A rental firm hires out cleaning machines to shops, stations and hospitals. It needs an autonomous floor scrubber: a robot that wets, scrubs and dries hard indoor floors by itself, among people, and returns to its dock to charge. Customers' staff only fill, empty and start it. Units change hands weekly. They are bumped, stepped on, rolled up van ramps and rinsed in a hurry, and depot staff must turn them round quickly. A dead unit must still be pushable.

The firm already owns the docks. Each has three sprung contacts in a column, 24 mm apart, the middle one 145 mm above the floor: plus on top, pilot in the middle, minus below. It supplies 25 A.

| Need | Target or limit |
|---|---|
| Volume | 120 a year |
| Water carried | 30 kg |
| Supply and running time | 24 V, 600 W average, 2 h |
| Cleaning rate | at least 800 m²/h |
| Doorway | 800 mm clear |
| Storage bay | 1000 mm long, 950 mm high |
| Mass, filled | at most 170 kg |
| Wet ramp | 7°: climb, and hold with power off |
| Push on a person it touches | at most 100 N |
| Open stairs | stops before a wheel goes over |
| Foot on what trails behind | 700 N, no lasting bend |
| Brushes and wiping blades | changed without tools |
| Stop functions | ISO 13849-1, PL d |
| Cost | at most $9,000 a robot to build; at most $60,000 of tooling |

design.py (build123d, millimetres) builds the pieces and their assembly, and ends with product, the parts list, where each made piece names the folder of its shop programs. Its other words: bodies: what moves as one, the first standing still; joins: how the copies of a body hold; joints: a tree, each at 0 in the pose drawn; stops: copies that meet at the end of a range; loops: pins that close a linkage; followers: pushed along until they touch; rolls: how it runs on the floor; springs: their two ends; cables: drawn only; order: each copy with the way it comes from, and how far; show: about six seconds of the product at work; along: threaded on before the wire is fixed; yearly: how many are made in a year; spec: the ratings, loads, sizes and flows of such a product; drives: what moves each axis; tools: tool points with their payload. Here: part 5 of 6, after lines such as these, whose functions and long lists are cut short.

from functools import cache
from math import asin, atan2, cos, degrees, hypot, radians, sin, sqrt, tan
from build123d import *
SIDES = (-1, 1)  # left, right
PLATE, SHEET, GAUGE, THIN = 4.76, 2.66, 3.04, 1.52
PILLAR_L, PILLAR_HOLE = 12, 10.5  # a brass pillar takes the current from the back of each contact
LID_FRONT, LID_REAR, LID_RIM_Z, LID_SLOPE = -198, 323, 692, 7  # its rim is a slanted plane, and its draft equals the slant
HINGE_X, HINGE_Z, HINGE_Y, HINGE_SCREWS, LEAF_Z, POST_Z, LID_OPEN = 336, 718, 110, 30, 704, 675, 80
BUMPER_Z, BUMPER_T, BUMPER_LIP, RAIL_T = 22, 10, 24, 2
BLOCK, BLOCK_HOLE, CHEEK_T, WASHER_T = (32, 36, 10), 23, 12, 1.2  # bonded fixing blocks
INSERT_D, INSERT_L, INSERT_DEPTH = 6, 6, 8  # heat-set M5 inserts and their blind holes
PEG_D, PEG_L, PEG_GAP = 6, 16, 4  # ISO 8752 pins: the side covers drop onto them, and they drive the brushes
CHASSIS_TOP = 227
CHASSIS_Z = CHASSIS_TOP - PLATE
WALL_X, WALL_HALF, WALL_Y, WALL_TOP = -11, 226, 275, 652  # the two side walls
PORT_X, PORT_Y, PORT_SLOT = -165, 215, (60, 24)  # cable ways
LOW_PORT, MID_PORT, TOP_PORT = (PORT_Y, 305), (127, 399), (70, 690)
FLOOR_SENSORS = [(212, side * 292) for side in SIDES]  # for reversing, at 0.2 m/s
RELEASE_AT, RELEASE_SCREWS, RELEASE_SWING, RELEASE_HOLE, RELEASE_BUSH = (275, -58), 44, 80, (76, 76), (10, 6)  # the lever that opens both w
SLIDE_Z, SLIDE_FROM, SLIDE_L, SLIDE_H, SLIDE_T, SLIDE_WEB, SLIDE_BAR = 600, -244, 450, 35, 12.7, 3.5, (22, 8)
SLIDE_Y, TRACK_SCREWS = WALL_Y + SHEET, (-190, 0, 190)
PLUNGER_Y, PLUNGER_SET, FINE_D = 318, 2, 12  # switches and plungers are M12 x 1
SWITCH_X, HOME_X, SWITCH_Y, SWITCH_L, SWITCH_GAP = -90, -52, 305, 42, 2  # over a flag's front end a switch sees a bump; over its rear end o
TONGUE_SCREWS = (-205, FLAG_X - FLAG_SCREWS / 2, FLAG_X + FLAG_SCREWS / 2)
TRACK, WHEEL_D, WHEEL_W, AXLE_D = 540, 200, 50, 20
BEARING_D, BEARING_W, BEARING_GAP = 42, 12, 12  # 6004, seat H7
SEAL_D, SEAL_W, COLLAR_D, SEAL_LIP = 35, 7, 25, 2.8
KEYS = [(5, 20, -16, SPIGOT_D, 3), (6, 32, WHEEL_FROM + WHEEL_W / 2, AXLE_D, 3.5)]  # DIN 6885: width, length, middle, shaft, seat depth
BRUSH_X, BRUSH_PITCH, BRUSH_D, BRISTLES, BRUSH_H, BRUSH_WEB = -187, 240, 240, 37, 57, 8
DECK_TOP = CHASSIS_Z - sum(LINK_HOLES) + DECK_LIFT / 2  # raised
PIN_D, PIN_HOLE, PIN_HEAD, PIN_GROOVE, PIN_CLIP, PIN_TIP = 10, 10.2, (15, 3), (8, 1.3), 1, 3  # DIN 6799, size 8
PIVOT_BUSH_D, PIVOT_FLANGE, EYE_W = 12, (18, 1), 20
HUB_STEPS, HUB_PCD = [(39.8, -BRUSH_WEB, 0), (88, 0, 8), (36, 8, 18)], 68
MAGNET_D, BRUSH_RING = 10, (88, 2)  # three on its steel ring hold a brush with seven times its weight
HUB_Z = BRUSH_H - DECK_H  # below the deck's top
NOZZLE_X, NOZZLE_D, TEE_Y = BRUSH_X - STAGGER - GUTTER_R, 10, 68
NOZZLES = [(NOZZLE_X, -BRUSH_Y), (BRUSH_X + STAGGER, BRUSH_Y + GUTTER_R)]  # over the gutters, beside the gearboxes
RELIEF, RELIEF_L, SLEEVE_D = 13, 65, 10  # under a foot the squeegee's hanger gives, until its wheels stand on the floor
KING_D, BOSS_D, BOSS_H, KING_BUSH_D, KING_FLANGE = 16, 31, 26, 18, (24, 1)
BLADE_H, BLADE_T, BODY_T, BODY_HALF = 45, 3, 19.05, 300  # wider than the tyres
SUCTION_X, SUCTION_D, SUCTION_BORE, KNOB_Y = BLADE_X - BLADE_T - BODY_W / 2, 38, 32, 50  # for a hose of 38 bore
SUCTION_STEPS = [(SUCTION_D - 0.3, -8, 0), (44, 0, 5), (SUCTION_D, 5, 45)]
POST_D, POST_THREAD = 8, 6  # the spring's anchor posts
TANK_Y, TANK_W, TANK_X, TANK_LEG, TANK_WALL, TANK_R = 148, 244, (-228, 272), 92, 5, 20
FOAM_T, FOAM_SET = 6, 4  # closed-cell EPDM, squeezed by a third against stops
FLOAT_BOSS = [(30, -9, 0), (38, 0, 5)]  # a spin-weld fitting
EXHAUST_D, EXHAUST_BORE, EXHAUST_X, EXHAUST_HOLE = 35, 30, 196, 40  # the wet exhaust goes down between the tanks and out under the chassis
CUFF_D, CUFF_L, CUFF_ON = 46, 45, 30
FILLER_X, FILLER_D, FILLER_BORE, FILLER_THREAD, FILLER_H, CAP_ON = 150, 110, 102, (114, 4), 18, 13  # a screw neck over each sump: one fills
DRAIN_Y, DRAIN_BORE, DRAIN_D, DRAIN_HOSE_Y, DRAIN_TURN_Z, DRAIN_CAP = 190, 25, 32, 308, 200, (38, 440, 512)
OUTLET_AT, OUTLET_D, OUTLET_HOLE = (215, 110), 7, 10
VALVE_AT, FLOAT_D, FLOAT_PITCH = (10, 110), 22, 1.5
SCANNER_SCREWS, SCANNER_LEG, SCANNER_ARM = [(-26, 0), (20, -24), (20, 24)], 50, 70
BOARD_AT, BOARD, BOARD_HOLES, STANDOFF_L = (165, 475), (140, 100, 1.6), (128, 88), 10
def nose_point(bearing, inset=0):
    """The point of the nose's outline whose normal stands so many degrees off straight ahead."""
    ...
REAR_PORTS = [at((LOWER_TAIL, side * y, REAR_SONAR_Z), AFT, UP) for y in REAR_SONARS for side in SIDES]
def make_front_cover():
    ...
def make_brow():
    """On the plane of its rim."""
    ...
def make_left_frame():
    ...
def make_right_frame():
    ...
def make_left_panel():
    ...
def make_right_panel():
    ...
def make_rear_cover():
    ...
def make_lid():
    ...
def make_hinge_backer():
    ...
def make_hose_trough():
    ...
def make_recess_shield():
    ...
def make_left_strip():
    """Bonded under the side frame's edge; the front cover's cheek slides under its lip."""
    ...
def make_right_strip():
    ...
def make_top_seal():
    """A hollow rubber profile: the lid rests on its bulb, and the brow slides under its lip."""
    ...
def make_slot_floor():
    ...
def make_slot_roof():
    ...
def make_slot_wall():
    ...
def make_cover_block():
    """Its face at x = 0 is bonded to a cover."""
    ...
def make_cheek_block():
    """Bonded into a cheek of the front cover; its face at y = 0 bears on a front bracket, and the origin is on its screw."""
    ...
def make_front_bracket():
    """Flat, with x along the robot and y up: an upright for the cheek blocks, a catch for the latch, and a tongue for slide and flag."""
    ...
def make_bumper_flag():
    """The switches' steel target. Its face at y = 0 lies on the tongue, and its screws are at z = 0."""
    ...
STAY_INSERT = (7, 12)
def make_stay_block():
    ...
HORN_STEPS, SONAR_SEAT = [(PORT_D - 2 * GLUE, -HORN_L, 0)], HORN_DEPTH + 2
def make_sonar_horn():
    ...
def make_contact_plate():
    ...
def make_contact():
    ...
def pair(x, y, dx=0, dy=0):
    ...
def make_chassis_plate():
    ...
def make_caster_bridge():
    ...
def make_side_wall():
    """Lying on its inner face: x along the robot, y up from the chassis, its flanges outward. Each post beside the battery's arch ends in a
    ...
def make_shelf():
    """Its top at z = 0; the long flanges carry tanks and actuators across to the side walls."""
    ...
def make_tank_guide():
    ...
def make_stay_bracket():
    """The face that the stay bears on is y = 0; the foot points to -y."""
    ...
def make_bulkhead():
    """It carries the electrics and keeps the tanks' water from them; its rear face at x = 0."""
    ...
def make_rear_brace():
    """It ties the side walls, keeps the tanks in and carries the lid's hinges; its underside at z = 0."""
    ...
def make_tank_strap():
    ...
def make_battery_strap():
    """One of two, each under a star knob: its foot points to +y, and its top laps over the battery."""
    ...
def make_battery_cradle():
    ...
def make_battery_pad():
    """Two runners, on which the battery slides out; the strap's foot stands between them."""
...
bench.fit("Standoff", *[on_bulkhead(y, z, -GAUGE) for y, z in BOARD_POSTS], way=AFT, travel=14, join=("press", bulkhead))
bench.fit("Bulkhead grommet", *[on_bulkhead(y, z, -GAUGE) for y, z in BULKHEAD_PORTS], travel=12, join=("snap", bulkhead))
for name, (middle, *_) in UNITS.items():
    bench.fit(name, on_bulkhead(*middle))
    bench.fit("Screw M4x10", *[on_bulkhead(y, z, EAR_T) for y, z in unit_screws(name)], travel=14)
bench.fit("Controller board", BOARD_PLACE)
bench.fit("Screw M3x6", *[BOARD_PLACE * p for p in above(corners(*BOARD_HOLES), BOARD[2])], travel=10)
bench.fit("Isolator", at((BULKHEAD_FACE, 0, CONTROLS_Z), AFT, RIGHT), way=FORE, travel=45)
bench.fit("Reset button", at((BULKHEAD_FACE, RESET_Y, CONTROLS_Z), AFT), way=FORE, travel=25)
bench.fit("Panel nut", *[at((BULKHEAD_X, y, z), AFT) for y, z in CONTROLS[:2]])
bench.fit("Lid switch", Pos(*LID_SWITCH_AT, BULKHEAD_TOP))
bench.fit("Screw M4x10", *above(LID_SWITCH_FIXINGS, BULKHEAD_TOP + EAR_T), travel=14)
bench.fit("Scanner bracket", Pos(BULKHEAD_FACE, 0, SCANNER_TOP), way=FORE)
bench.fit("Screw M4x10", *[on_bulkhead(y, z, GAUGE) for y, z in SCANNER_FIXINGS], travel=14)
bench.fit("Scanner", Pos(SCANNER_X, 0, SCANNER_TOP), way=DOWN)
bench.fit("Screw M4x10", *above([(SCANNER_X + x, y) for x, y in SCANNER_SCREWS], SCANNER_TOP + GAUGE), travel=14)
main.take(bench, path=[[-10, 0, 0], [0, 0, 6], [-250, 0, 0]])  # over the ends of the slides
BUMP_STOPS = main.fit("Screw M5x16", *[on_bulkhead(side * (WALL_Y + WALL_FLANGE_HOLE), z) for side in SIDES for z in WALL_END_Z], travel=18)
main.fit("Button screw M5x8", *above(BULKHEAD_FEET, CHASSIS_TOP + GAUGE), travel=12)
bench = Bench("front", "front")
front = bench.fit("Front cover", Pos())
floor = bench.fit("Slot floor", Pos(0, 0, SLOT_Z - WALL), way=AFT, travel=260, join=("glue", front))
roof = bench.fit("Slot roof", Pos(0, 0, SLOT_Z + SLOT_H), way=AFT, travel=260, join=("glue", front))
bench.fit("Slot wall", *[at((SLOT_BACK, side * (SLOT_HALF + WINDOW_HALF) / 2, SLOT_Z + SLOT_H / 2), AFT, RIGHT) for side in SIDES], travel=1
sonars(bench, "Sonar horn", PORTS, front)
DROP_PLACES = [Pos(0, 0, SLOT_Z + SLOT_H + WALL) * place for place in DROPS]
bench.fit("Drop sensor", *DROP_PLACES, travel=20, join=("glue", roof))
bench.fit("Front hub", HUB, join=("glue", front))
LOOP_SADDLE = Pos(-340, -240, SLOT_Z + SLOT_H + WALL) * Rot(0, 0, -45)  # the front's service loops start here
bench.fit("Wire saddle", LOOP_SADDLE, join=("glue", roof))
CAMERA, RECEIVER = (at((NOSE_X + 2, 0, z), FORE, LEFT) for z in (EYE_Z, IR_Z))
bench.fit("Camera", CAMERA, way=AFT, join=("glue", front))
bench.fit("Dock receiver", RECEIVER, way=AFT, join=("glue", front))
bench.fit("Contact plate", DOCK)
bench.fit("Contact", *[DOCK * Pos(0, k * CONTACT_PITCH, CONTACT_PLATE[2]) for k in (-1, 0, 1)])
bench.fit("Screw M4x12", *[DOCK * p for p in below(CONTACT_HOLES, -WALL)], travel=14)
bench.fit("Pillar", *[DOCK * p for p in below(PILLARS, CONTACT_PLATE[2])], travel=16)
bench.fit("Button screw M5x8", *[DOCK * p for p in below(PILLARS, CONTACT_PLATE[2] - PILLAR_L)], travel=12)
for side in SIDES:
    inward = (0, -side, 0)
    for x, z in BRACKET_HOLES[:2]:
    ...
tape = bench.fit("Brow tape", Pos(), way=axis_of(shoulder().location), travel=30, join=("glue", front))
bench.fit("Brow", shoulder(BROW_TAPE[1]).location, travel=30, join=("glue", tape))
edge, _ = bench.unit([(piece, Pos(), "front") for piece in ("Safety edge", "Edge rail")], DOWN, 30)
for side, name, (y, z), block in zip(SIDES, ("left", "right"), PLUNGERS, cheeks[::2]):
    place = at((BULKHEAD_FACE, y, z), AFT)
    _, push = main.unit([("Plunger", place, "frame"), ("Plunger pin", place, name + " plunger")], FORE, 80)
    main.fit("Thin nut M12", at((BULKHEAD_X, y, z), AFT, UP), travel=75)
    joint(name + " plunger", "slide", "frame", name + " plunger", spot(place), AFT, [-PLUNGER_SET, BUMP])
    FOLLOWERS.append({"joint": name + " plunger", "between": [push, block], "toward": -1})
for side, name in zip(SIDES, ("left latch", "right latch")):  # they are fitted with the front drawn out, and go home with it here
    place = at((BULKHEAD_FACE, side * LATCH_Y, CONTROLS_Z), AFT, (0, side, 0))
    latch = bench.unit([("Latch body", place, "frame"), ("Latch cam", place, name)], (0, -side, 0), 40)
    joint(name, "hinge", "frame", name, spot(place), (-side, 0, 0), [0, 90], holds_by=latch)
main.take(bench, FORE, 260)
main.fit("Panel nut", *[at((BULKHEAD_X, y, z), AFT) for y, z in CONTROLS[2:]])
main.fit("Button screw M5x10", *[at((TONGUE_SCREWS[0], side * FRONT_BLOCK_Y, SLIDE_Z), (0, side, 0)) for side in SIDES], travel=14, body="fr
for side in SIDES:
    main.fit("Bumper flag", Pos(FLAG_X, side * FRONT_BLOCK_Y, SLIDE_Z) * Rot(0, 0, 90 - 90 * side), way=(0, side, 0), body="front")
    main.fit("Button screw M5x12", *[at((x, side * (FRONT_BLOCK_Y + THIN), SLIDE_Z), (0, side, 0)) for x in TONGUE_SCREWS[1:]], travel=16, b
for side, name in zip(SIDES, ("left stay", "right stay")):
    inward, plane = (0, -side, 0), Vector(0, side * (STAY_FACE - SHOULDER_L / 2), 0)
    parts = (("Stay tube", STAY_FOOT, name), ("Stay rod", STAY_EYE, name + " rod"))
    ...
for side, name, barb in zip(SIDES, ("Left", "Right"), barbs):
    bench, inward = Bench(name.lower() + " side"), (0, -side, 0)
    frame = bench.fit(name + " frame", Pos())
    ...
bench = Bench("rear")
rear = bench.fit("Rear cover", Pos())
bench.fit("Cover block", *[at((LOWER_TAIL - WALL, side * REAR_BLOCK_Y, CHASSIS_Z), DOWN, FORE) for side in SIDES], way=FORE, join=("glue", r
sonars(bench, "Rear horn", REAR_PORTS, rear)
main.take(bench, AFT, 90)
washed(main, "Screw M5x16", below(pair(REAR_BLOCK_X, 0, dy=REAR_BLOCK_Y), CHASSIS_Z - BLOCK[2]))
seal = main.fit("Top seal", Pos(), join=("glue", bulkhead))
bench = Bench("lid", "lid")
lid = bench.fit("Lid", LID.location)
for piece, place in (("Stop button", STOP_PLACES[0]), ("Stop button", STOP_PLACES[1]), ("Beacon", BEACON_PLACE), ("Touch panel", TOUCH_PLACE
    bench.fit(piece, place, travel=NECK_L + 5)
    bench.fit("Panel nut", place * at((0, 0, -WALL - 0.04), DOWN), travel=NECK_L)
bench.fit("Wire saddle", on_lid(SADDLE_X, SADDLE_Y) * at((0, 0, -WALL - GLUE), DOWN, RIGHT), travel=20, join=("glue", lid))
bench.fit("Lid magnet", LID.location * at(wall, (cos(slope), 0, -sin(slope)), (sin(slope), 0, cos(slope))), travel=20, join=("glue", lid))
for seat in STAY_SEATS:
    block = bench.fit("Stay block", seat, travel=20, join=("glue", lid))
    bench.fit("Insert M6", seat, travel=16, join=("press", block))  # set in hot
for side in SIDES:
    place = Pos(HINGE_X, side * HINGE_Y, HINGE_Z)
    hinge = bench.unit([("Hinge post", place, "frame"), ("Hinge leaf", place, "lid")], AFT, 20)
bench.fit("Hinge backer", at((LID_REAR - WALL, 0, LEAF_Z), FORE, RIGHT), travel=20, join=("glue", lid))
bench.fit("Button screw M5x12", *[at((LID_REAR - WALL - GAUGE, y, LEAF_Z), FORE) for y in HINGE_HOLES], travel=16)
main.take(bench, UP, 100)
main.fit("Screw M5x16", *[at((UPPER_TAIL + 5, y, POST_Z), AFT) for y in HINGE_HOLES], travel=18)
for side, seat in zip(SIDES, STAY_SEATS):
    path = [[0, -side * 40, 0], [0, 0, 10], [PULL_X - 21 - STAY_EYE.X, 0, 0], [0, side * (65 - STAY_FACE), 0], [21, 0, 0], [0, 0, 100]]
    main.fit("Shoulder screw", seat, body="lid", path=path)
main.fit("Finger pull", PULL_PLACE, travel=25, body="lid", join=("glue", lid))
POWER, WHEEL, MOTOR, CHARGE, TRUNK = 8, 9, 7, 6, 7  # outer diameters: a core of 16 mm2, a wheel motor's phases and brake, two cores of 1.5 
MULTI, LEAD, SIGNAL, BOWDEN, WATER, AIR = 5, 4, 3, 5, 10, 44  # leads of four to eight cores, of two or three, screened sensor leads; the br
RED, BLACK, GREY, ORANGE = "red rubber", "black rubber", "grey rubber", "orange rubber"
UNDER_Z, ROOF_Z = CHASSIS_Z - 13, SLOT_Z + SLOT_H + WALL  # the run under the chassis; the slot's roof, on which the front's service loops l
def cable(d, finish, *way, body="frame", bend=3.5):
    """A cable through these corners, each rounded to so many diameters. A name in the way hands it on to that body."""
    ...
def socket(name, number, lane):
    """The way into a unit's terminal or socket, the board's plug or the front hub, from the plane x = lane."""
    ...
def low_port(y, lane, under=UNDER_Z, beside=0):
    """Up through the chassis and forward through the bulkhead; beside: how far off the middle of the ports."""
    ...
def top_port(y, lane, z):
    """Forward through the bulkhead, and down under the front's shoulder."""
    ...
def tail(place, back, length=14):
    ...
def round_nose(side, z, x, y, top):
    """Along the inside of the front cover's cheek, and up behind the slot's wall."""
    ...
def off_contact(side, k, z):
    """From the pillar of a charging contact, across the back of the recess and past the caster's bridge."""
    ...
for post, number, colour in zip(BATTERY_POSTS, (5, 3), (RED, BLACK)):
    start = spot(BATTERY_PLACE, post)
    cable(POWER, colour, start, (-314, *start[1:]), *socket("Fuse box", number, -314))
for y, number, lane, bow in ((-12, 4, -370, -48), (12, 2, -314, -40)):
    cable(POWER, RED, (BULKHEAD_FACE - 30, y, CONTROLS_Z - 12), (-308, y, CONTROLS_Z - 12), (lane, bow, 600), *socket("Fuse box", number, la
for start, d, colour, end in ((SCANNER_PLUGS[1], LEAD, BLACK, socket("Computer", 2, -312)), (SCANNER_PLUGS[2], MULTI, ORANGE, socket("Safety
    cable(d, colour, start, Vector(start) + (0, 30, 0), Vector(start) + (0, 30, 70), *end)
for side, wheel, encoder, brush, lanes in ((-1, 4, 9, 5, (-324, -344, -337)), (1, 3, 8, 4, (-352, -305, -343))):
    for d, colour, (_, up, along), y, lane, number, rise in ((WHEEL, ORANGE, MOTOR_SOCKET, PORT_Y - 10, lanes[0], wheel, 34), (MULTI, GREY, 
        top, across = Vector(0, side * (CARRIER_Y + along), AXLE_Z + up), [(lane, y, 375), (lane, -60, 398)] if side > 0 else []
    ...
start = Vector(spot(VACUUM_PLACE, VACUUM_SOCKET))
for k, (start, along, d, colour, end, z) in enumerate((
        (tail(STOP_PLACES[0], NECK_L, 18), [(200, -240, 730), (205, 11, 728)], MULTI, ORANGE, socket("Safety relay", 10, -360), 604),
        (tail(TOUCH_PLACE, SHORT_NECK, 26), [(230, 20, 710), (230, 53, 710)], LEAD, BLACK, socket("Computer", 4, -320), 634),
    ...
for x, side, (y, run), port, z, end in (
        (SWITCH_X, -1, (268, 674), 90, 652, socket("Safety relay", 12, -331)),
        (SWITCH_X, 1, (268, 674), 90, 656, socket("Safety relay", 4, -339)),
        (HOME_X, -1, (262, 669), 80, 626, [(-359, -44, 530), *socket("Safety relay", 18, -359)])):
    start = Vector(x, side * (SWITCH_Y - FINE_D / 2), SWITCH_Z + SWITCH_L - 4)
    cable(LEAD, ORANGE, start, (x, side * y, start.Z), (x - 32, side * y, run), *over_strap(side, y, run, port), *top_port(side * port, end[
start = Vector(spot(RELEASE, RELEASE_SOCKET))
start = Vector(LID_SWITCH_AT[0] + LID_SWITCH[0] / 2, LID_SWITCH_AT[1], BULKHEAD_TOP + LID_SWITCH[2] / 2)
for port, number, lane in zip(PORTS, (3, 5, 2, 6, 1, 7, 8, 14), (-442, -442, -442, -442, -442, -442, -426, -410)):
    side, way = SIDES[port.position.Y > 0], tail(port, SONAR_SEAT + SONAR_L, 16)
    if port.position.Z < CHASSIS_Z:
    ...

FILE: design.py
for place, number, lane in zip(DROP_PLACES, (10, 12, 9, 13), (-442, -442, -435, -434)):
    cable(SIGNAL, GREY, spot(place, (-2, 0, 18)), spot(place, (-2, 0, 55)), *socket("hub", number, lane), body="front")
cable(SIGNAL, GREY, *tail(RECEIVER, SENSOR_BACK, 20), (-438, 10, 466), *socket("hub", 4, -441), body="front")
cable(SIGNAL, GREY, *off_contact(1, 0, 180), *round_nose(1, 180, -304, 282, ROOF_Z + 21), (-385, 195, 331), *socket("hub", 11, -418), body="front")
cable(TRUNK, GREY, "front", *socket("hub", 15, -426)[::-1], "frame", (-403, 88, 296), (-380, 181, 305), *socket("board", "front", -364))
cable(TRUNK, ORANGE, "front", *socket("hub", 16, -405)[::-1], "frame", (-420, 55, 301), (-400, 172, 370), *socket("Safety relay", 16, -391))
cable(LEAD, BLACK, "front", *tail(CAMERA, SENSOR_BACK, 70), "frame", (-407, 26, 388), (-378, 150, 359), *socket("Computer", 3, -354))
for d, colour, start, z, x, y, lane, loop, end in (
        (CHARGE, BLACK, off_contact(-1, -1, 170), 170, -302, 273, -7.5, [(-416, -141, 373), (-406, -53, 302)], socket("Fuse box", 8, -310)),
        (CHARGE, RED, off_contact(-1, 1, 190), 190, -304, 285, -1, [(-416, -173, 298), (-394, -51, 334)], socket("Charge diode", 1, -375)),
        (LEAD, ORANGE, [nose_point(-28, inset) + (0, 0, 60) for inset in (BUMPER_T + RAIL_T, 34)], 138, -307, 290, 6,
         [(-414, -193, 380), (-409, -63, 293)], socket("Safety relay", 5, -383))):
    saddle = [spot(LOOP_SADDLE, (along, -lane, 19)) for along in (18, -18)]
    cable(d, colour, "front", *start, *round_nose(-1, z, x, y, ROOF_Z + 19), *saddle, "frame", *loop, *end)

# Rear sensors, floats and valve
REAR_Y = PORT_Y + 23  # between wheel spring and tyre
for (x, y), side, number, (rise, lane) in zip(FLOOR_SENSORS, SIDES, (19, 14), (((-290, -212, 348), (-328, -53, 472)), ((-291, 223, 321), (-330, 175, 404)))):
    cable(SIGNAL, ORANGE, (x - 7, y, UNDER_Z), (x - 22, y, UNDER_Z), (190, side * REAR_Y, UNDER_Z), *low_port(side * REAR_Y, rise[0]), rise, lane, *socket("Safety relay", number, lane[0]))

for number, start, beside, lane, z in (
        ("sonar 1", tail(REAR_PORTS[0], SONAR_SEAT + SONAR_L, 20), 4, -286, 325),
        ("sonar 2", tail(REAR_PORTS[1], SONAR_SEAT + SONAR_L, 20), 4, -292, None),
        ("sonar 3", tail(REAR_PORTS[2], SONAR_SEAT + SONAR_L, 20), -4, -300, 321),
        ("sonar 4", tail(REAR_PORTS[3], SONAR_SEAT + SONAR_L, 20), -4, -310, None)):
    y = REAR_Y * SIDES[start[0][1] > 0]
    rise = [(195, 0.8 * y, UNDER_Z + beside)] if beside > 0 else []
    across = [(lane, y + 14, z), (lane, 90 + 5 * beside, z)] if z else []
    cable(SIGNAL, GREY, *start, *rise, (190 - 5 * abs(beside), y, UNDER_Z + beside), *low_port(y, lane, beside=beside), *across, *socket("board", number, lane))
start = Vector(spot(FLOATS[0], (0, 0, 11)))
cable(LEAD, GREY, start, (start.X, 8, start.Z), (start.X, 8, 700), (start.X, 80, 700), *top_port(80, -318, 639), *socket("board", "float 1", -348))
start = Vector(spot(FLOATS[1], (0, 0, 11)))
y, z, lane = PORT_Y + 7, LOW_PORT[1] - 6, -322
cable(LEAD, GREY, start, (start.X, -8, start.Z), (TANK_LEG - 6, -8, start.Z), (TANK_LEG - 6, y, z), (lane, y, z), *socket("board", "float 2", lane))
start = Vector(VALVE_AT[0], VALVE_AT[1] + 13, CHASSIS_Z - VALVE_Z - 26)
cable(LEAD, GREY, start, start + (0, 25, 0), (start.X, start.Y + 25, UNDER_Z), (-30, PORT_Y + 13, UNDER_Z), *low_port(PORT_Y + 13, -300), *socket("board", "valve", -300))

# Water from the tank through strainer, valve and tee to both brushes
WATER_Z, BARB_Z = CHASSIS_Z - VALVE_Z, DECK_TOP + NOZZLE_RISE
cable(WATER, "clear", (OUTLET_AT[0] - ELBOW_REACH, OUTLET_AT[1], WATER_Z), (VALVE_AT[0] + 20 + STRAINER_L, VALVE_AT[1], WATER_Z))
cable(WATER, "clear", (VALVE_AT[0] - VALVE_END, VALVE_AT[1], WATER_Z), (-70, VALVE_AT[1], WATER_Z), (-130, TEE_Y, WATER_Z), "deck", (-180, TEE_Y, BARB_Z), (NOZZLE_X + ELBOW_REACH, TEE_Y, BARB_Z))
cable(WATER, "clear", (NOZZLE_X, TEE_Y - ELBOW_REACH, BARB_Z), (NOZZLE_X, NOZZLES[0][1] + ELBOW_REACH, BARB_Z), body="deck")
cable(WATER, "clear", (NOZZLE_X, TEE_Y + ELBOW_REACH, BARB_Z), (NOZZLE_X, NOZZLES[1][1], BARB_Z), (NOZZLES[1][0] - ELBOW_REACH, NOZZLES[1][1], BARB_Z), body="deck")

# Air: a stretch hose, drawn at its shortest, from the squeegee to the tank; the exhaust hose down through the chassis
mouth, end, HOSE_X = BLADE_H + SUCTION_STEPS[-1][2] + CUFF_L - CUFF_ON, NECK_MOUTH + NECK_WAY * (CUFF_L - CUFF_ON), 240
cable(AIR, GREY, "squeegee", spot(RAISED, (SUCTION_X, 0, mouth)), spot(RAISED, (SUCTION_X, 0, mouth + 32)), "frame", (HOSE_X, 0, 300), end + NECK_WAY * ((HOSE_X - end.X) / NECK_WAY.X), end, bend=3)
start = Vector(spot(EXHAUST, (ELBOW_OUT, 0, TANK_Y - MUFFLER_END[1])))
cable(EXHAUST_D, BLACK, start, (EXHAUST_X, 0, start.Z + start.X - EXHAUST_X), (EXHAUST_X, 0, CHASSIS_Z - 8))


def placed(piece, shape):
    return [place * shape for _, place in COPIES[piece]]


if __name__ == "__main__":
    assembly = Compound(children=[
        *placed("Front cover", make_front_cover()),  # Front cover
        *placed("Brow", make_brow()),  # Brow
        *placed("Left frame", make_left_frame()),  # Left frame
        *placed("Right frame", make_right_frame()),  # Right frame
        *placed("Left panel", make_left_panel()),  # Left panel
        *placed("Right panel", make_right_panel()),  # Right panel
        *placed("Rear cover", make_rear_cover()),  # Rear cover
        *placed("Lid", make_lid()),  # Lid
        *placed("Hinge backer", make_hinge_backer()),  # Hinge backer
        *placed("Hose trough", make_hose_trough()),  # Hose trough
        *placed("Recess shield", make_recess_shield()),  # Recess shield
        *placed("Left strip", make_left_strip()),  # Left strip
        *placed("Right strip", make_right_strip()),  # Right strip
        *placed("Top seal", make_top_seal()),  # Top seal
        *placed("Slot floor", make_slot_floor()),  # Slot floor
        *placed("Slot roof", make_slot_roof()),  # Slot roof
        *placed("Slot wall", make_slot_wall()),  # Slot wall
        *placed("Cover block", make_cover_block()),  # Cover block
        *placed("Cheek block", make_cheek_block()),  # Cheek block
        *placed("Front bracket", make_front_bracket()),  # Front bracket
        *placed("Bumper flag", make_bumper_flag()),  # Bumper flag
        *placed("Stay block", make_stay_block()),  # Stay block
        *placed("Sonar horn", make_sonar_horn()),  # Sonar horn
        *placed("Rear horn", make_sonar_horn()),  # Rear horn
        *placed("Contact plate", make_contact_plate()),  # Contact plate
        *placed("Contact", make_contact()),  # Contact
        *placed("Chassis plate", make_chassis_plate()),  # Chassis plate
        *placed("Caster bridge", make_caster_bridge()),  # Caster bridge
        *placed("Side wall", make_side_wall()),  # Side wall
        *placed("Shelf", make_shelf()),  # Shelf
        *placed("Tank guide", make_tank_guide()),  # Tank guide
        *placed("Stay bracket", make_stay_bracket()),  # Stay bracket
        *placed("Bulkhead", make_bulkhead()),  # Bulkhead
        *placed("Rear brace", make_rear_brace()),  # Rear brace
        *placed("Tank strap", make_tank_strap()),  # Tank strap
        *placed("Battery strap", make_battery_strap()),  # Battery strap
        *placed("Battery cradle", make_battery_cradle()),  # Battery cradle
        *placed("Battery pad", make_battery_pad()),  # Battery pad
        *placed("Strap pad", make_strap_pad()),  # Strap pad
        *placed("Scanner bracket", make_scanner_bracket()),  # Scanner bracket
        *placed("Controller board", make_controller_board()),  # Controller board
        *placed("Wheel carrier", make_wheel_carrier()),  # Wheel carrier
        *placed("Axle", make_axle()),  # Axle
        *placed("Outer spacer", make_outer_spacer()),  # Outer spacer
        *placed("Inner spacer", make_inner_spacer()),  # Inner spacer
        *placed("Trailing arm", make_trailing_arm()),  # Trailing arm
        *placed("Cross bar", make_cross_bar()),  # Cross bar
        *placed("Axle lug", make_axle_lug()),  # Axle lug
        *placed("Axle pin", make_axle_pin()),  # Axle pin
        *placed("Guide shaft", make_guide_shaft()),  # Guide shaft
        *placed("Wheel spring", make_wheel_spring()),  # Wheel spring
        *placed("Link lug", make_link_lug()),  # Link lug
        *placed("Clevis", make_clevis()),  # Clevis
        *placed("Hanger", make_hanger()),  # Hanger
        *placed("Pressure spring", make_pressure_spring()),  # Pressure spring
        *placed("Relief spring", make_relief_spring()),  # Relief spring
        *placed("Link", make_link()),  # Link
        *placed("Pivot pin", make_pivot_pin()),  # Pivot pin
        *placed("Hanger pin", make_hanger_pin()),  # Hanger pin
        *placed("Pin spacer", make_pin_spacer()),  # Pin spacer
        *placed("Arm spacer", make_arm_spacer()),  # Arm spacer
        *placed("Deck plate", make_deck_plate()),  # Deck plate
        *placed("Deck rim", make_deck_rim()),  # Deck rim
        *placed("Brush hub", make_brush_hub()),  # Brush hub
        *placed("Lift arm", make_lift_arm()),  # Lift arm
        *placed("Swing boss", make_swing_boss()),  # Swing boss
        *placed("King pin", make_king_pin()),  # King pin
        *placed("Swing arm", make_swing_arm()),  # Swing arm
        *placed("Squeegee yoke", make_squeegee_yoke()),  # Squeegee yoke
        *placed("Squeegee body", make_squeegee_body()),  # Squeegee body
        *placed("Suction spigot", make_suction_spigot()),  # Suction spigot
        *placed("Front blade", make_front_blade()),  # Front blade
        *placed("Rear blade", make_rear_blade()),  # Rear blade
        *placed("Front clamp", make_front_clamp()),  # Front clamp
        *placed("Rear clamp", make_rear_clamp()),  # Rear clamp
        *placed("Roller", make_roller()),  # Roller
        *placed("Left roller bracket", make_left_roller_bracket()),  # Left roller bracket
        *placed("Right roller bracket", make_right_roller_bracket()),  # Right roller bracket
        *placed("Centring spring", make_centring_spring()),  # Centring spring
        *placed("Recovery tank", make_recovery_tank()),  # Recovery tank
        *placed("Clean tank", make_clean_tank()),  # Clean tank
        *placed("Hatch collar", make_hatch_collar()),  # Hatch collar
        *placed("Hatch", make_hatch()),  # Hatch
        *placed("Hatch gasket", make_hatch_gasket()),  # Hatch gasket
        *placed("Vacuum gasket", make_vacuum_gasket()),  # Vacuum gasket
        *placed("Baffle", make_baffle()),  # Baffle
        *placed("Gooseneck", make_gooseneck()),  # Gooseneck
        *placed("Wheel", make_wheel()),  # Wheel
        *placed("Wheel motor", make_wheel_motor()),  # Wheel motor
        *placed("Wheel motor output", make_wheel_motor_output()),  # Wheel motor output
        *placed("Bearing outer ring", bored([(BEARING_D, 0, BEARING_W)], 27.1)),  # Bearing outer ring
        *placed("Bearing inner ring", ring(27, AXLE_D, BEARING_W)),  # Bearing inner ring
        *placed("Shaft seal", ring(SEAL_D, COLLAR_D, SEAL_W)),  # Shaft seal
        *placed("Circlip", make_circlip()),  # Circlip
        *placed("Motor key", make_key(*KEYS[0][:2])),  # Motor key
        *placed("Wheel key", make_key(*KEYS[1][:2])),  # Wheel key
        *placed("Caster plate", make_caster_plate()),  # Caster plate
        *placed("Caster fork", make_caster_fork()),  # Caster fork
        *placed("Caster wheel", make_caster_wheel()),  # Caster wheel
        *placed("Brush motor", make_brush_motor()),  # Brush motor
        *placed("Brush motor shaft", make_brush_motor_shaft()),  # Brush motor shaft
        *placed("Brush", make_brush()),  # Brush
        *placed("Brush ring", make_brush_ring()),  # Brush ring
        *placed("Splash skirt", make_splash_skirt()),  # Splash skirt
        *placed("Magnet", bored([(MAGNET_D, 0, HUB_STEPS[1][2])], 0)),  # Magnet
        *placed("Spring pin", ring(PEG_D, 3.6, PEG_L, 0.5)),  # Spring pin
        *placed("Actuator", make_actuator()),  # Actuator
        *placed("Actuator rod", make_actuator_rod()),  # Actuator rod
        *placed("Pivot bush", bored([(PIVOT_FLANGE[0], -PIVOT_FLANGE[1], 0), (PIVOT_BUSH_D, 0, PLATE)], PIN_D + 0.06)),  # Pivot bush
        *placed("King bush", bored([(KING_FLANGE[0], -KING_FLANGE[1], 0), (KING_BUSH_D, 0, 11)], KING_D + 0.04)),  # King bush
        *placed("Spring post", bored([(POST_THREAD, -5, 0), (12, 0, 0.5), (POST_D, 0.5, 23), (12, 23, 25)], 0)),  # Spring post
        *placed("Star knob", make_star_knob()),  # Star knob
        *placed("Thumb screw", make_thumb_screw()),  # Thumb screw
        *placed("Relief sleeve", ring(SLEEVE_D, 6.4, RELIEF_L + SHEET)),  # Relief sleeve
        *placed("Shoulder screw", make_shoulder_screw()),  # Shoulder screw
        *placed("Nozzle", make_nozzle()),  # Nozzle
        *placed("Hose tee", make_hose_tee()),  # Hose tee
        *placed("Thin nut M10", make_thin_nut(NOZZLE_D, 16)),  # Thin nut M10
        *placed("Thin nut M12", make_thin_nut(FINE_D, 17)),  # Thin nut M12
        *placed("Valve", make_valve()),  # Valve
        *placed("Strainer", bored([(13, -9, 0), (30, 0, STRAINER_L - 14), (OUTLET_D, STRAINER_L - 14, STRAINER_L)], 4.5)),  # Strainer
        *placed("Outlet elbow", make_outlet_elbow()),  # Outlet elbow
        *placed("Drain barb", bored([(DRAIN_BORE, -TANK_WALL, 0), (42, 0, 4), (DRAIN_BORE, 4, CHASSIS_TOP - DRAIN_TURN_Z)], 19)),  # Drain barb
        *placed("Float boss", bored(FLOAT_BOSS, FLOAT_D)),  # Float boss
        *placed("O-ring", make_o_ring()),  # O-ring
        *placed("Motor spacer", ring(10, 5.3, FOAM_SET)),  # Motor spacer
        *placed("Drain hose", make_drain_hose()),  # Drain hose
        *placed("Band clip", ring(DRAIN_D + 1.4, DRAIN_D, 7)),  # Band clip
        *placed("Drain valve", make_drain_valve()),  # Drain valve
        *placed("Drain knob", make_drain_knob()),  # Drain knob
        *placed("Hose clip", make_hose_clip()),  # Hose clip
        *placed("Hose cuff", make_hose_cuff()),  # Hose cuff
        *placed("Cuff clip", make_hose_clip(CUFF_D)),  # Cuff clip
        *placed("Exhaust elbow", make_exhaust_elbow()),  # Exhaust elbow
        *placed("Elbow clip", make_hose_clip(CUFF_D + 2)),  # Elbow clip
        *placed("Exhaust grommet", make_round_grommet(EXHAUST_HOLE, EXHAUST_D, 2)),  # Exhaust grommet
        *placed("Release grommet", make_round_grommet(*RELEASE_BUSH, 0.5)),  # Release grommet
        *placed("Notch trim", make_notch_trim()),  # Notch trim
        *placed("Hose holder", make_hose_holder()),  # Hose holder
        *placed("Float switch", make_float_switch()),  # Float switch
        *placed("Filler neck", make_filler_neck()),  # Filler neck
        *placed("Filler cap", make_filler_cap()),  # Filler cap
        *placed("Ring nut", make_ring_nut()),  # Ring nut
        *placed("Basket", make_basket()),  # Basket
        *placed("Vacuum motor", make_vacuum_motor()),  # Vacuum motor
        *placed("Float screen", make_float_screen()),  # Float screen
        *placed("Battery", make_battery()),  # Battery
        *placed("Scanner", make_scanner()),  # Scanner
        *placed("Sonar", make_sonar()),  # Sonar
        *placed("Camera", make_camera()),  # Camera
        *placed("Dock receiver", make_dock_receiver()),  # Dock receiver
        *placed("Floor sensor", make_floor_sensor()),  # Floor sensor
        *placed("Drop sensor", make_drop_sensor()),  # Drop sensor
        *placed("Front hub", make_front_hub()),  # Front hub
        *placed("Fuse box", make_unit("Fuse box")),  # Fuse box
        *placed("Charge diode", make_unit("Charge diode")),  # Charge diode
        *placed("Contactor", make_unit("Contactor")),  # Contactor
        *placed("Converter", make_unit("Converter")),  # Converter
        *placed("Tool driver", make_unit("Tool driver")),  # Tool driver
        *placed("Wheel driver", make_unit("Wheel driver")),  # Wheel driver
        *placed("Safety relay", make_unit("Safety relay")),  # Safety relay
        *placed("Computer", make_unit("Computer")),  # Computer
        *placed("Isolator", make_isolator()),  # Isolator
        *placed("Beacon", make_beacon()),  # Beacon
        *placed("Stop button", make_stop_button()),  # Stop button
        *placed("Reset button", make_reset_button()),  # Reset button
        *placed("Touch panel", make_touch_panel()),  # Touch panel
        *placed("Release base", make_release_base()),  # Release base
        *placed("Release lever", make_release_lever()),  # Release lever
        *placed("Lid switch", make_lid_switch()),  # Lid switch
        *placed("Lid magnet", make_lid_magnet()),  # Lid magnet
        *placed("Pillar", make_pillar()),  # Pillar
        *placed("Finger pull", make_finger_pull()),  # Finger pull
        *placed("Wire saddle", make_wire_saddle()),  # Wire saddle
        *placed("Stay tube", make_stay_tube()),  # Stay tube
        *placed("Stay rod", make_stay_rod()),  # Stay rod
        *placed("Panel nut", make_thin_nut(22, 27)),  # Panel nut
        *placed("Safety edge", make_safety_edge()),  # Safety edge
        *placed("Edge rail", make_edge_rail()),  # Edge rail
        *placed("Slide track", make_slide_track()),  # Slide track
        *placed("Slide bar", make_slide_bar()),  # Slide bar
        *placed("Plunger", make_plunger()),  # Plunger
        *placed("Plunger pin", make_plunger_pin()),  # Plunger pin
        *placed("Bumper switch", bored([(FINE_D, 0, SWITCH_L)], 0)),  # Bumper switch
        *placed("Latch body", make_latch_body()),  # Latch body
        *placed("Latch cam", make_latch_cam()),  # Latch cam
        *placed("Brow tape", make_brow_tape()),  # Brow tape
        *placed("Hinge post", make_hinge_post()),  # Hinge post
        *placed("Hinge leaf", make_hinge_leaf()),  # Hinge leaf
        *placed("Chassis grommet", make_grommet(PLATE)),  # Chassis grommet
        *placed("Bulkhead grommet", make_grommet(GAUGE)),  # Bulkhead grommet
        *placed("Wide washer M5", ring(15, 5.3, WASHER_T)),  # Wide washer M5
        *placed("Wide washer M6", ring(18, 6.4, 1.6)),  # Wide washer M6
        *placed("Wide washer M8", ring(24, 8.4, 2)),  # Wide washer M8
        *placed("E-clip", make_e_clip()),  # E-clip
        *placed("Standoff", ring(4.2, 3, STANDOFF_L)),  # Standoff
        *placed("Insert M5", bored([(INSERT_D, -INSERT_L, 0)], 5)),  # Insert M5
        *placed("Insert M6", bored([(STAY_INSERT[0], -STAY_INSERT[1], 0)], 6)),  # Insert M6
        *placed("Nut M6", make_thin_nut(6, *LOCK_NUT[6][:2])),  # Nut M6
        *placed("Lock nut M6", make_lock_nut(6)),  # Lock nut M6
        *placed("Lock nut M8", make_lock_nut(8)),  # Lock nut M8
        *placed("Clinch nut M4", make_clinch_nut(4)),  # Clinch nut M4
        *placed("Clinch nut M5", make_clinch_nut(5)),  # Clinch nut M5
        *placed("Clinch nut M6", make_clinch_nut(6)),  # Clinch nut M6
        *placed("Screw M3x6", make_cap_screw(3, 6)),  # Screw M3x6
        *placed("Screw M4x10", make_cap_screw(4, 10)),  # Screw M4x10
        *placed("Screw M4x12", make_cap_screw(4, 12)),  # Screw M4x12
        *placed("Screw M5x16", make_cap_screw(5, 16)),  # Screw M5x16
        *placed("Screw M6x12", make_cap_screw(6, 12)),  # Screw M6x12
        *placed("Screw M6x16", make_cap_screw(6, 16)),  # Screw M6x16
        *placed("Screw M6x80", make_cap_screw(6, 80)),  # Screw M6x80
        *placed("Screw M8x16", make_cap_screw(8, 16)),  # Screw M8x16
        *placed("Screw M8x20", make_cap_screw(8, 20)),  # Screw M8x20
        *placed("Screw M8x40", make_cap_screw(8, 40)),  # Screw M8x40
        *placed("Button screw M5x6", make_button_screw(5, 6)),  # Button screw M5x6
        *placed("Button screw M5x8", make_button_screw(5, 8)),  # Button screw M5x8
        *placed("Button screw M5x10", make_button_screw(5, 10)),  # Button screw M5x10
        *placed("Button screw M5x12", make_button_screw(5, 12)),  # Button screw M5x12
        *placed("Button screw M6x8", make_button_screw(6, 8)),  # Button screw M6x8
        *placed("Button screw M6x16", make_button_screw(6, 16)),  # Button screw M6x16
    ])

YELLOW, SLATE, CHARCOAL, POWDER = "#f9c623 plastic", "#4c5872 plastic", "#394153 plastic", "#2b2d31 paint"
STEEL, STAINLESS, ALUMINIUM = "mild steel S235", "stainless steel 304", "aluminium 6061-T6"


def made(folder, material, finish, **more):
    return {"folder": folder, "material": material, "finish": finish, **more}


def bought(name, finish, grams, material, **more):
    return {"bought": name, "finish": finish, "grams": grams, "material": material, **more}


def fastener(name):
    return {"bought": name, "finish": "stainless steel"}


def thread(male, d, pitch, start, end):
    return {"male": male, "d": d, "pitch": pitch, "from": start, "to": end}


BODIES = {"frame": []}
for piece, copies in COPIES.items():
    for number, (body, _) in enumerate(copies, 1):
        BODIES.setdefault(body, []).append(f"{piece}-{number}")

product = {
    "name": "Autonomous floor scrubber",
    "yearly": 120,
    "pieces": {
        "Front cover": made("front_cover", "ABS", YELLOW),
        "Brow": made("brow", "ABS", SLATE),
        "Left frame": made("left_frame", "ABS", YELLOW),
        "Right frame": made("right_frame", "ABS", YELLOW),
        "Left panel": made("left_panel", "ABS", CHARCOAL),
        "Right panel": made("right_panel", "ABS", CHARCOAL),
        "Rear cover": made("rear_cover", "ABS", CHARCOAL),
        "Lid": made("lid", "ABS", SLATE),
        "Hinge backer": made("hinge_backer", STAINLESS, "stainless steel"),
        "Hose trough": made("hose_trough", "ABS", "black plastic"),
        "Recess shield": made("recess_shield", "ABS", "black plastic"),
        "Left strip": made("left_strip", "rubber EPDM", "black rubber"),
        "Right strip": made("right_strip", "rubber EPDM", "black rubber"),
        "Top seal": made("top_seal", "rubber EPDM", "black rubber"),
        "Slot floor": made("slot_floor", "ABS", YELLOW),
        "Slot roof": made("slot_roof", "ABS", YELLOW),
        "Slot wall": made("slot_wall", "ABS", YELLOW),
        "Cover block": made("cover_block", "ABS", "black plastic"),
        "Cheek block": made("cheek_block", "ABS", "black plastic"),
        "Front bracket": made("front_bracket", "aluminium 5052-H32", "aluminium"),
        "Bumper flag": made("bumper_flag", STEEL, "zinc steel"),
        "Stay block": made("stay_block", "ABS", "black plastic"),
        "Sonar horn": made("sonar_horn", "ABS", YELLOW),
        "Rear horn": made("sonar_horn", "ABS", CHARCOAL),
        "Contact plate": made("contact_plate", "phenolic laminate", "black plastic"),
        "Contact": made("contact", "copper", "silver"),
        "Chassis plate": made("chassis_plate", STEEL, POWDER),
        "Caster bridge": made("caster_bridge", STEEL, POWDER),
        "Side wall": made("side_wall", STEEL, POWDER),
        "Shelf": made("shelf", STEEL, POWDER),
        "Tank guide": made("tank_guide", STAINLESS, "stainless steel"),
        "Stay bracket": made("stay_bracket", STAINLESS, "stainless steel"),
        "Bulkhead": made("bulkhead", "aluminium 5052-H32", "aluminium"),
        "Rear brace": made("rear_brace", STEEL, POWDER),
        "Tank strap": made("tank_strap", STEEL, POWDER),
        "Battery strap": made("battery_strap", STAINLESS, "stainless steel"),
        "Battery cradle": made("battery_cradle", STAINLESS, "stainless steel"),
        "Battery pad": made("battery_pad", "ABS", "black plastic"),
        "Strap pad": made("strap_pad", "foam", "black rubber"),
        "Scanner bracket": made("scanner_bracket", "aluminium 5052-H32", "aluminium"),
        "Controller board": made("controller_board", "FR4", "green plastic"),
        "Wheel carrier": made("wheel_carrier", ALUMINIUM, "aluminium"),
        "Axle": made("axle", "stainless steel 303", "stainless steel"),
        "Outer spacer": made("outer_spacer", ALUMINIUM, "aluminium"),
        "Inner spacer": made("inner_spacer", "stainless steel 303", "stainless steel"),
        "Trailing arm": made("trailing_arm", STEEL, POWDER),
        "Cross bar": made("cross_bar", ALUMINIUM, "aluminium"),
        "Axle lug": made("axle_lug", STEEL, POWDER),
        "Axle pin": made("axle_pin", "stainless steel 303", "stainless steel"),
        "Guide shaft": made("guide_shaft", "stainless steel 303", "stainless steel"),
        "Wheel spring": made("wheel_spring", "spring steel", "zinc steel"),
        "Link lug": made("link_lug", STAINLESS, "stainless steel"),
        "Clevis": made("clevis", STAINLESS, "stainless steel"),
        "Hanger": made("hanger", STAINLESS, "stainless steel"),
        "Pressure spring": made("pressure_spring", STAINLESS, "stainless steel"),
        "Relief spring": made("relief_spring", "spring steel", "zinc steel"),
        "Link": made("link", STAINLESS, "stainless steel"),
        "Pivot pin": made("pivot_pin", "stainless steel 303", "stainless steel"),
        "Hanger pin": made("hanger_pin", "stainless steel 303", "stainless steel"),
        "Pin spacer": made("pin_spacer", "acetal (POM)", "white plastic"),
        "Arm spacer": made("arm_spacer", "acetal (POM)", "white plastic"),
        "Deck plate": made("deck_plate", STAINLESS, "stainless steel"),
        "Deck rim": made("deck_rim", STAINLESS, "stainless steel"),
        "Brush hub": made("brush_hub", ALUMINIUM, "aluminium"),
        "Lift arm": made("lift_arm", STAINLESS, "stainless steel"),
        "Swing boss": made("swing_boss", STAINLESS, "stainless steel"),
        "King pin": made("king_pin", "stainless steel 303", "stainless steel"),
        "Swing arm": made("swing_arm", STAINLESS, "stainless steel"),
        "Squeegee yoke": made("squeegee_yoke", STAINLESS, "stainless steel"),
        "Squeegee body": made("squeegee_body", ALUMINIUM, POWDER),
        "Suction spigot": made("suction_spigot", ALUMINIUM, POWDER),
        "Front blade": made("front_blade", "rubber NR", "black rubber"),
        "Rear blade": made("rear_blade", "rubber NR", "black rubber"),
        "Front clamp": made("front_clamp", STAINLESS, "stainless steel"),
        "Rear clamp": made("rear_clamp", STAINLESS, "stainless steel"),
        "Roller": made("roller", "acetal (POM)", "black plastic"),
        "Left roller bracket": made("left_roller_bracket", STAINLESS, "stainless steel"),
        "Right roller bracket": made("right_roller_bracket", STAINLESS, "stainless steel"),
        "Centring spring": made("centring_spring", STAINLESS, "stainless steel"),
        "Recovery tank": made("recovery_tank", "HDPE", "grey plastic"),
        "Clean tank": made("clean_tank", "HDPE", "white plastic"),
        "Hatch collar": made("hatch_collar", "HDPE", "grey plastic"),
        "Hatch": made("hatch", "ABS", "black plastic"),
        "Hatch gasket": made("hatch_gasket", "foam", "black rubber"),
        "Vacuum gasket": made("vacuum_gasket", "foam", "black rubber"),
        "Baffle": made("baffle", STAINLESS, "stainless steel"),
        "Gooseneck": made("gooseneck", "PA12", "grey plastic"),
        "Wheel": bought("drive wheel 200 x 50, non-marking wet-grip rubber with tread on aluminium, bore 20 H7 with keyway", "grey rubber", 1900, "aluminium"),
        "Wheel motor": bought("wheel gear motor 24 V 250 W brushless, planetary 40:1, with 1 Nm brake, cable release and 1000-line safety encoder", "black paint", 2900, "steel"),
        "Wheel motor output": bought("wheel gear motor 24 V 250 W brushless, planetary 40:1, with 1 Nm brake, cable release and 1000-line safety encoder", "steel", 230, "steel"),
        "Bearing outer ring": {"bought": "BEARING 6004"},
        "Bearing inner ring": {"bought": "BEARING 6004"},
        "Shaft seal": bought("radial shaft seal 25 x 35 x 7 NBR", "black rubber", 6, "rubber NBR"),
        "Circlip": bought("circlip DIN 471 20 x 1.2", "blackened steel", 2, "spring steel"),
        "Motor key": bought("parallel key DIN 6885 A 5 x 5 x 20", "steel", 4, "steel"),

        "Wheel key": bought("parallel key DIN 6885 A 6 x 6 x 32", "steel", 9, "steel"),
        "Caster plate": bought("swivel castor 63 mm, polyurethane, 80 kg", "zinc steel", 140, "steel"),
        "Caster fork": bought("swivel castor 63 mm, polyurethane, 80 kg", "zinc steel", 120, "steel"),
        "Caster wheel": bought("swivel castor 63 mm, polyurethane, 80 kg", "light grey plastic", 95, "TPU"),
        "Brush motor": bought("brush gear motor 24 V 150 W, parallel shaft 15:1, sealed", "black paint", 3000, "steel", threads=[thread(False, 5, 0.8, (x, y, 0), (x, y, 12)) for x, y in BRUSH_MOTOR_SCREWS]),
        "Brush motor shaft": bought("brush gear motor 24 V 150 W, parallel shaft 15:1, sealed", "steel", 150, "steel", threads=[thread(False, 8, 1.25, (0, 0, HUB_Z - BRUSH_WEB + 0.5), (0, 0, HUB_Z - BRUSH_WEB + 20.5))]),
        "Brush": bought("disc brush 240 mm, polypropylene bristles, with water gutter and steel drive ring", "blue plastic", 780, "PP"),
        "Brush ring": bought("disc brush 240 mm, polypropylene bristles, with water gutter and steel drive ring", "zinc steel", 70, "steel"),
        "Splash skirt": bought("clip-on strip brush, trim 27", "black plastic", 120, "PA6", flexible=True),
        "Magnet": {"bought": "MAGNET 10x8"},
        "Spring pin": bought("slotted spring pin ISO 8752 6 x 16", "stainless steel", 2, "stainless steel"),
        "Actuator": bought("linear actuator 24 V 500 N, stroke 50, self-locking, with end switches and potentiometer", "aluminium", 650, "aluminium"),
        "Actuator rod": bought("linear actuator 24 V 500 N, stroke 50, self-locking, with end switches and potentiometer", "stainless steel", 150, "stainless steel"),
        "Pivot bush": bought("flanged polymer bush 10 x 12", "white plastic", 1, "acetal (POM)"),
        "King bush": bought("flanged polymer bush 16 x 18 x 12", "white plastic", 1, "acetal (POM)"),
        "Spring post": bought("spring anchor post M6", "stainless steel", 12, "stainless steel", threads=[thread(True, POST_THREAD, 1, (0, 0, 0), (0, 0, -5))]),
        "Star knob": bought("star knob 32 with stud M6 x 25", "black plastic", 18, "PA6", threads=[thread(True, 6, 1, (0, 0, 0), (0, 0, -25))]),
        "Thumb screw": bought("knurled thumb screw DIN 464 M4 x 14", "stainless steel", 8, "stainless steel", threads=[thread(True, 4, 0.7, (0, 0, 0), (0, 0, -14))]),
        "Relief sleeve": bought("spacer tube 10 x 6.4, cut to length", "stainless steel", 25, "stainless steel"),
        "Shoulder screw": bought("shoulder screw ISO 7379 8 x 16, M6", "stainless steel", 14, "stainless steel", threads=[thread(True, 6, 1, (0, 0, 0), (0, 0, -11))]),
        "Nozzle": bought("metering hose elbow M10 x 1, barb 7", "brass", 18, "brass", threads=[thread(True, NOZZLE_D, 1, (0, 0, 0), (0, 0, -10))]),
        "Hose tee": bought("hose tee, barbs 7, on a stud M10 x 1", "brass", 26, "brass", threads=[thread(True, NOZZLE_D, 1, (0, 0, 0), (0, 0, -10))]),
        "Thin nut M10": fastener("ISO4035 M10x1"),
        "Thin nut M12": bought("sensor nut M12 x 1", "stainless steel", 5, "stainless steel", threads=[thread(False, FINE_D, 1, (0, 0, 0), (0, 0, 5))]),
        "Valve": bought("solenoid water valve 24 V 6 W, normally shut, G1/4", "black plastic", 160, "PA6", threads=[thread(False, 13, 1.337, (20, 0, -VALVE_Z), (10, 0, -VALVE_Z))]),
        "Strainer": bought("in-line strainer G1/4, stainless mesh", "clear", 40, "PP", threads=[thread(True, 13, 1.337, (0, 0, 0), (0, 0, -9))]),
        "Outlet elbow": bought("spin-weld hose elbow, barb 7", "white plastic", 6, "HDPE"),
        "Drain barb": bought("spin-weld hose barb 25", "white plastic", 11, "HDPE"),
        "Float boss": bought("spin-weld boss M22 x 1.5", "white plastic", 7, "HDPE", threads=[thread(False, FLOAT_D, FLOAT_PITCH, (0, 0, FLOAT_BOSS[-1][2]), (0, 0, FLOAT_BOSS[0][1]))]),
        "O-ring": {"bought": "ORING 97x3"},
        "Motor spacer": bought("spacer 10 x 5.3 x 4", "stainless steel", 2, "stainless steel"),
        "Drain hose": bought("drain hose 25 bore", "dark grey rubber", 150, "rubber EPDM", flexible=True),
        "Band clip": bought("low-profile band clip 32", "blackened steel", 4, "stainless steel"),
        "Drain valve": bought("quarter-turn plug valve, 19 bore, barb 25", "dark grey plastic", 45, "PP"),
        "Drain knob": bought("quarter-turn plug valve, 19 bore, barb 25", "dark grey plastic", 12, "PP"),
        "Hose clip": bought("hose clip 25 to 40", "stainless steel", 13, "stainless steel"),
        "Hose cuff": bought("cuff of a stretch hose, 38 bore", "grey rubber", 30, "rubber EPDM"),
        "Cuff clip": bought("hose clip 32 to 50, with wing screw", "stainless steel", 18, "stainless steel"),
        "Exhaust elbow": bought("reducing hose elbow 44 to 30 bore", "black rubber", 45, "rubber EPDM"),
        "Elbow clip": bought("hose clip 40 to 60", "stainless steel", 17, "stainless steel"),
        "Exhaust grommet": bought("grommet 35 bore for a hole of 40", "black rubber", 4, "rubber EPDM"),
        "Release grommet": bought("push-in grommet 6 bore for a hole of 10", "black rubber", 1, "rubber EPDM"),
        "Notch trim": bought("self-adhesive rubber edge trim, angle 8 x 7, cut to length", "black rubber", 8, "rubber EPDM"),
        "Hose holder": bought("self-adhesive spring clip 35", "black plastic", 5, "PA6", flexible=True),
        "Float switch": bought("float switch 24 V 0.5 A, side mount M22 x 1.5 with rubber seal", "white plastic", 25, "PP", threads=[thread(True, FLOAT_D, FLOAT_PITCH, (0, 0, 0), (0, 0, -14))]),
        "Filler neck": bought("spin-weld screw neck 114 x 4 with basket seat", "white plastic", 45, "HDPE", threads=[thread(True, *FILLER_THREAD, (0, 0, FILLER_H), (0, 0, 3))]),
        "Filler cap": bought("screw cap 114 x 4 with EPDM liner and membrane vent", "blue plastic", 85, "PP", threads=[thread(False, *FILLER_THREAD, (0, 0, -CAP_ON), (0, 0, 0))]),
        "Ring nut": bought("open screw ring 114 x 4, hole 94", "black plastic", 50, "PP", threads=[thread(False, *FILLER_THREAD, (0, 0, -NUT_DEPTH), (0, 0, 0))]),
        "Basket": bought("tank basket strainer 95 x 180, slots 3", "yellow plastic", 80, "PP"),
        "Vacuum motor": bought("bypass vacuum motor 24 V 300 W, 10 kPa, with muffler", "zinc steel", 1700, "steel"),
        "Float screen": bought("float shut-off with intake screen", "white plastic", 70, "ABS"),
        "Battery": bought("battery 24 V 63 Ah LiFePO4 with protection board and thermistor", "dark blue plastic", 16400, "ABS"),
        "Scanner": bought("laser scanner 240 degrees, 12 V 4 W, with Ethernet and two safety field outputs", "black plastic", 420, "PC", threads=[thread(False, 4, 0.7, (x, y, 0), (x, y, -12)) for x, y in SCANNER_SCREWS]),
        "Sonar": bought("ultrasonic sensor 40 kHz, 5 V 15 mA", "#2a2018 plastic", 15, "ABS"),
        "Camera": bought("camera module USB 5 V 1 W", "#6b5a20 plastic", 15, "ABS"),
        "Dock receiver": bought("infrared docking receiver 5 V 20 mA", "black plastic", 25, "ABS"),
        "Floor sensor": bought("infrared safety floor sensor 24 V 30 mA, two self-tested outputs", "black plastic", 10, "ABS"),
        "Drop sensor": bought("time-of-flight safety drop sensor 24 V 30 mA, two self-tested outputs, angled 30 degrees", "black plastic", 12, "ABS"),
        "Front hub": bought("sensor junction block, ten ports of 5 V and four of 24 V, each group on a 12-pole trunk", "black plastic", 140, "PA6"),
        "Fuse box": bought("fuse box 32 V with minus bar: main 100 A, charge 40 A, logic 10 A", "black plastic", 340, "PA6"),
        "Charge diode": bought("ideal diode module 32 V 50 A", "aluminium", 110, "aluminium"),
        "Contactor": bought("contactor 24 V coil, 100 A, with mirror contact and precharge resistor", "grey plastic", 400, "PA6"),
        "Converter": bought("DC converter 24 V to 12 V 100 W", "aluminium", 300, "aluminium"),
        "Tool driver": bought("motor driver 24 V, 3 x 25 A and 2 x 5 A, with safe torque off, CAN", "aluminium", 700, "aluminium"),
        "Wheel driver": bought("servo driver 24 V, 2 x 30 A, with safe brake outputs, safety encoder inputs, safe torque off, safe speed and safe direction, CAN", "aluminium", 700, "aluminium"),
        "Safety relay": bought("configurable safety controller 24 V, twenty inputs of two channels, six safe outputs of two channels", "yellow plastic", 450, "PA6"),
        "Computer": bought("fanless industrial computer 12 V 30 W with Wi-Fi and CAN", "dark grey paint", 1400, "aluminium"),
        "Isolator": bought("battery isolator switch 32 V 100 A", "red plastic", 130, "PA6", threads=[thread(True, 22, 1.5, (0, 0, 0), (0, 0, 16))]),
        "Beacon": bought("green LED beacon lamp 24 V 2 W", "#8dffb8 plastic", 110, "PC", threads=[thread(True, 22, 1.5, (0, 0, 0), (0, 0, -SHORT_NECK))]),
        "Stop button": bought("emergency stop button 22 mm, 2 NC, 24 V 3 A", "red plastic", 45, "PA6", threads=[thread(True, 22, 1.5, (0, 0, 0), (0, 0, -NECK_L))]),
        "Reset button": bought("push button 22 mm, 1 NO, 24 V", "blue plastic", 30, "PA6", threads=[thread(True, 22, 1.5, (0, 0, 0), (0, 0, 14))]),
        "Touch panel": bought("touch panel 3.5 inch, USB 5 V 2 W, for a 22 mm hole", "#20242c plastic", 200, "PC", threads=[thread(True, 22, 1.5, (0, 0, 0), (0, 0, -SHORT_NECK))]),
        "Release base": bought("brake release lever, over centre, with two Bowden cables and a positive-opening switch, 2 NC, 24 V", "black plastic", 60, "PA6"),
        "Release lever": bought("brake release lever, over centre, with two Bowden cables and a positive-opening switch, 2 NC, 24 V", "red plastic", 16, "PA6"),
        "Lid switch": bought("coded magnetic safety switch 24 V, two channels, range 8", "red plastic", 20, "PA6"),
        "Lid magnet": bought("coded magnet for a safety switch", "red plastic", 15, "PA6"),
        "Pillar": bought("brass pillar M5 x 12, male and female", "brass", 6, "brass", threads=[thread(True, 5, 0.8, (0, 0, 0), (0, 0, -4.5)), thread(False, 5, 0.8, (0, 0, PILLAR_L), (0, 0, PILLAR_L - 9))]),
        "Finger pull": bought("flush pull 110 x 36", "#4c5872 plastic", 28, "ABS"),
        "Wire saddle": bought("self-adhesive wire saddle 22 x 16", "black plastic", 3, "PA6"),
        "Stay tube": bought("telescopic lid stay, 325 shut, with adjustable end stop", "stainless steel", 150, "stainless steel"),
        "Stay rod": bought("telescopic lid stay, 325 shut, with adjustable end stop", "stainless steel", 130, "stainless steel"),
        "Panel nut": bought("panel nut M22 x 1.5", "black plastic", 2, "PA6", threads=[thread(False, 22, 1.5, (0, 0, 0), (0, 0, 5))]),
        "Safety edge": bought("pressure-sensitive safety edge 24 V, EPDM, on a formed aluminium rail", "#26252c rubber", 450, "rubber EPDM"),
        "Edge rail": bought("pressure-sensitive safety edge 24 V, EPDM, on a formed aluminium rail", "aluminium", 250, "aluminium"),
        "Slide track": bought("telescopic ball slide 35 x 12.7, 450 long, travel 340, tapped M5", "aluminium", 290, "aluminium", threads=[thread(False, 5, 0.8, (WALL_X + x - SLIDE_FROM, 0, 0), (WALL_X + x - SLIDE_FROM, 0, SLIDE_WEB)) for x in TRACK_SCREWS]),
        "Slide bar": bought("telescopic ball slide 35 x 12.7, 450 long, travel 340, tapped M5", "aluminium", 230, "aluminium", threads=[thread(False, 5, 0.8, (x - SLIDE_FROM, 0, SLIDE_T), (x - SLIDE_FROM, 0, SLIDE_T - SLIDE_BAR[1])) for x in TONGUE_SCREWS]),
        "Plunger": bought("long-stroke spring plunger M12 x 1, stroke 27, 20 to 35 N", "stainless steel", 50, "stainless steel", threads=[thread(True, FINE_D, 1, (0, 0, 0), (0, 0, 70))]),
        "Plunger pin": bought("long-stroke spring plunger M12 x 1, stroke 27, 20 to 35 N", "stainless steel", 11, "stainless steel"),
        "Bumper switch": bought("inductive safety switch M12 x 1, flush, 24 V, range 4 on steel, with angled lead", "stainless steel", 30, "stainless steel", threads=[thread(True, FINE_D, 1, (0, 0, 0), (0, 0, SWITCH_L))]),
        "Latch body": bought("quarter-turn cam latch 22 mm with wing and detents", "black plastic", 30, "PA6", threads=[thread(True, 22, 1.5, (0, 0, 0), (0, 0, 14))]),
        "Latch cam": bought("quarter-turn cam latch 22 mm with wing and detents", "zinc steel", 60, "steel"),
        "Brow tape": bought("double-sided acrylic foam tape 4 x 0.8", "black rubber", 2, "foam"),
        "Hinge post": bought("torque hinge 4 Nm", "black paint", 85, "zinc"),
        "Hinge leaf": bought("torque hinge 4 Nm", "black paint", 50, "zinc", threads=[thread(False, 5, 0.8, (LID_REAR - HINGE_X, y, LEAF_Z - HINGE_Z), (LID_REAR + 6 - HINGE_X, y, LEAF_Z - HINGE_Z)) for _, y in pair(0, 0, dy=HINGE_SCREWS / 2)]),
        "Chassis grommet": bought("oval grommet 60 x 24 for 5 mm plate", "black rubber", 4, "rubber EPDM"),
        "Bulkhead grommet": bought("oval grommet 60 x 24 for 3 mm sheet", "black rubber", 3, "rubber EPDM"),
        "Wide washer M5": bought("washer DIN 9021 M5", "stainless steel", 1.5, "stainless steel"),
        "Wide washer M6": bought("washer DIN 9021 M6", "stainless steel", 3, "stainless steel"),
        "Wide washer M8": bought("washer DIN 9021 M8", "stainless steel", 6, "stainless steel"),
        "E-clip": fastener("DIN6799 8"),
        "Standoff": {"bought": "STANDOFF M3x10"},
        "Insert M5": {"bought": "INSERT M5x6"},
        "Insert M6": {"bought": "INSERT M6x12"},
        "Nut M6": fastener("ISO4032 M6"),
        "Lock nut M6": fastener("ISO7040 M6"),
        "Lock nut M8": fastener("ISO7040 M8"),
        "Clinch nut M4": {"bought": "CLINCH M4"},
        "Clinch nut M5": {"bought": "CLINCH M5"},
        "Clinch nut M6": {"bought": "CLINCH M6"},
        "Screw M3x6": fastener("ISO4762 M3x6"),
        "Screw M4x10": fastener("ISO4762 M4x10"),
        "Screw M4x12": fastener("ISO4762 M4x12"),
        "Screw M5x16": fastener("ISO4762 M5x16"),
        "Screw M6x12": fastener("ISO4762 M6x12"),
        "Screw M6x16": fastener("ISO4762 M6x16"),
        "Screw M6x80": fastener("ISO4762 M6x80"),
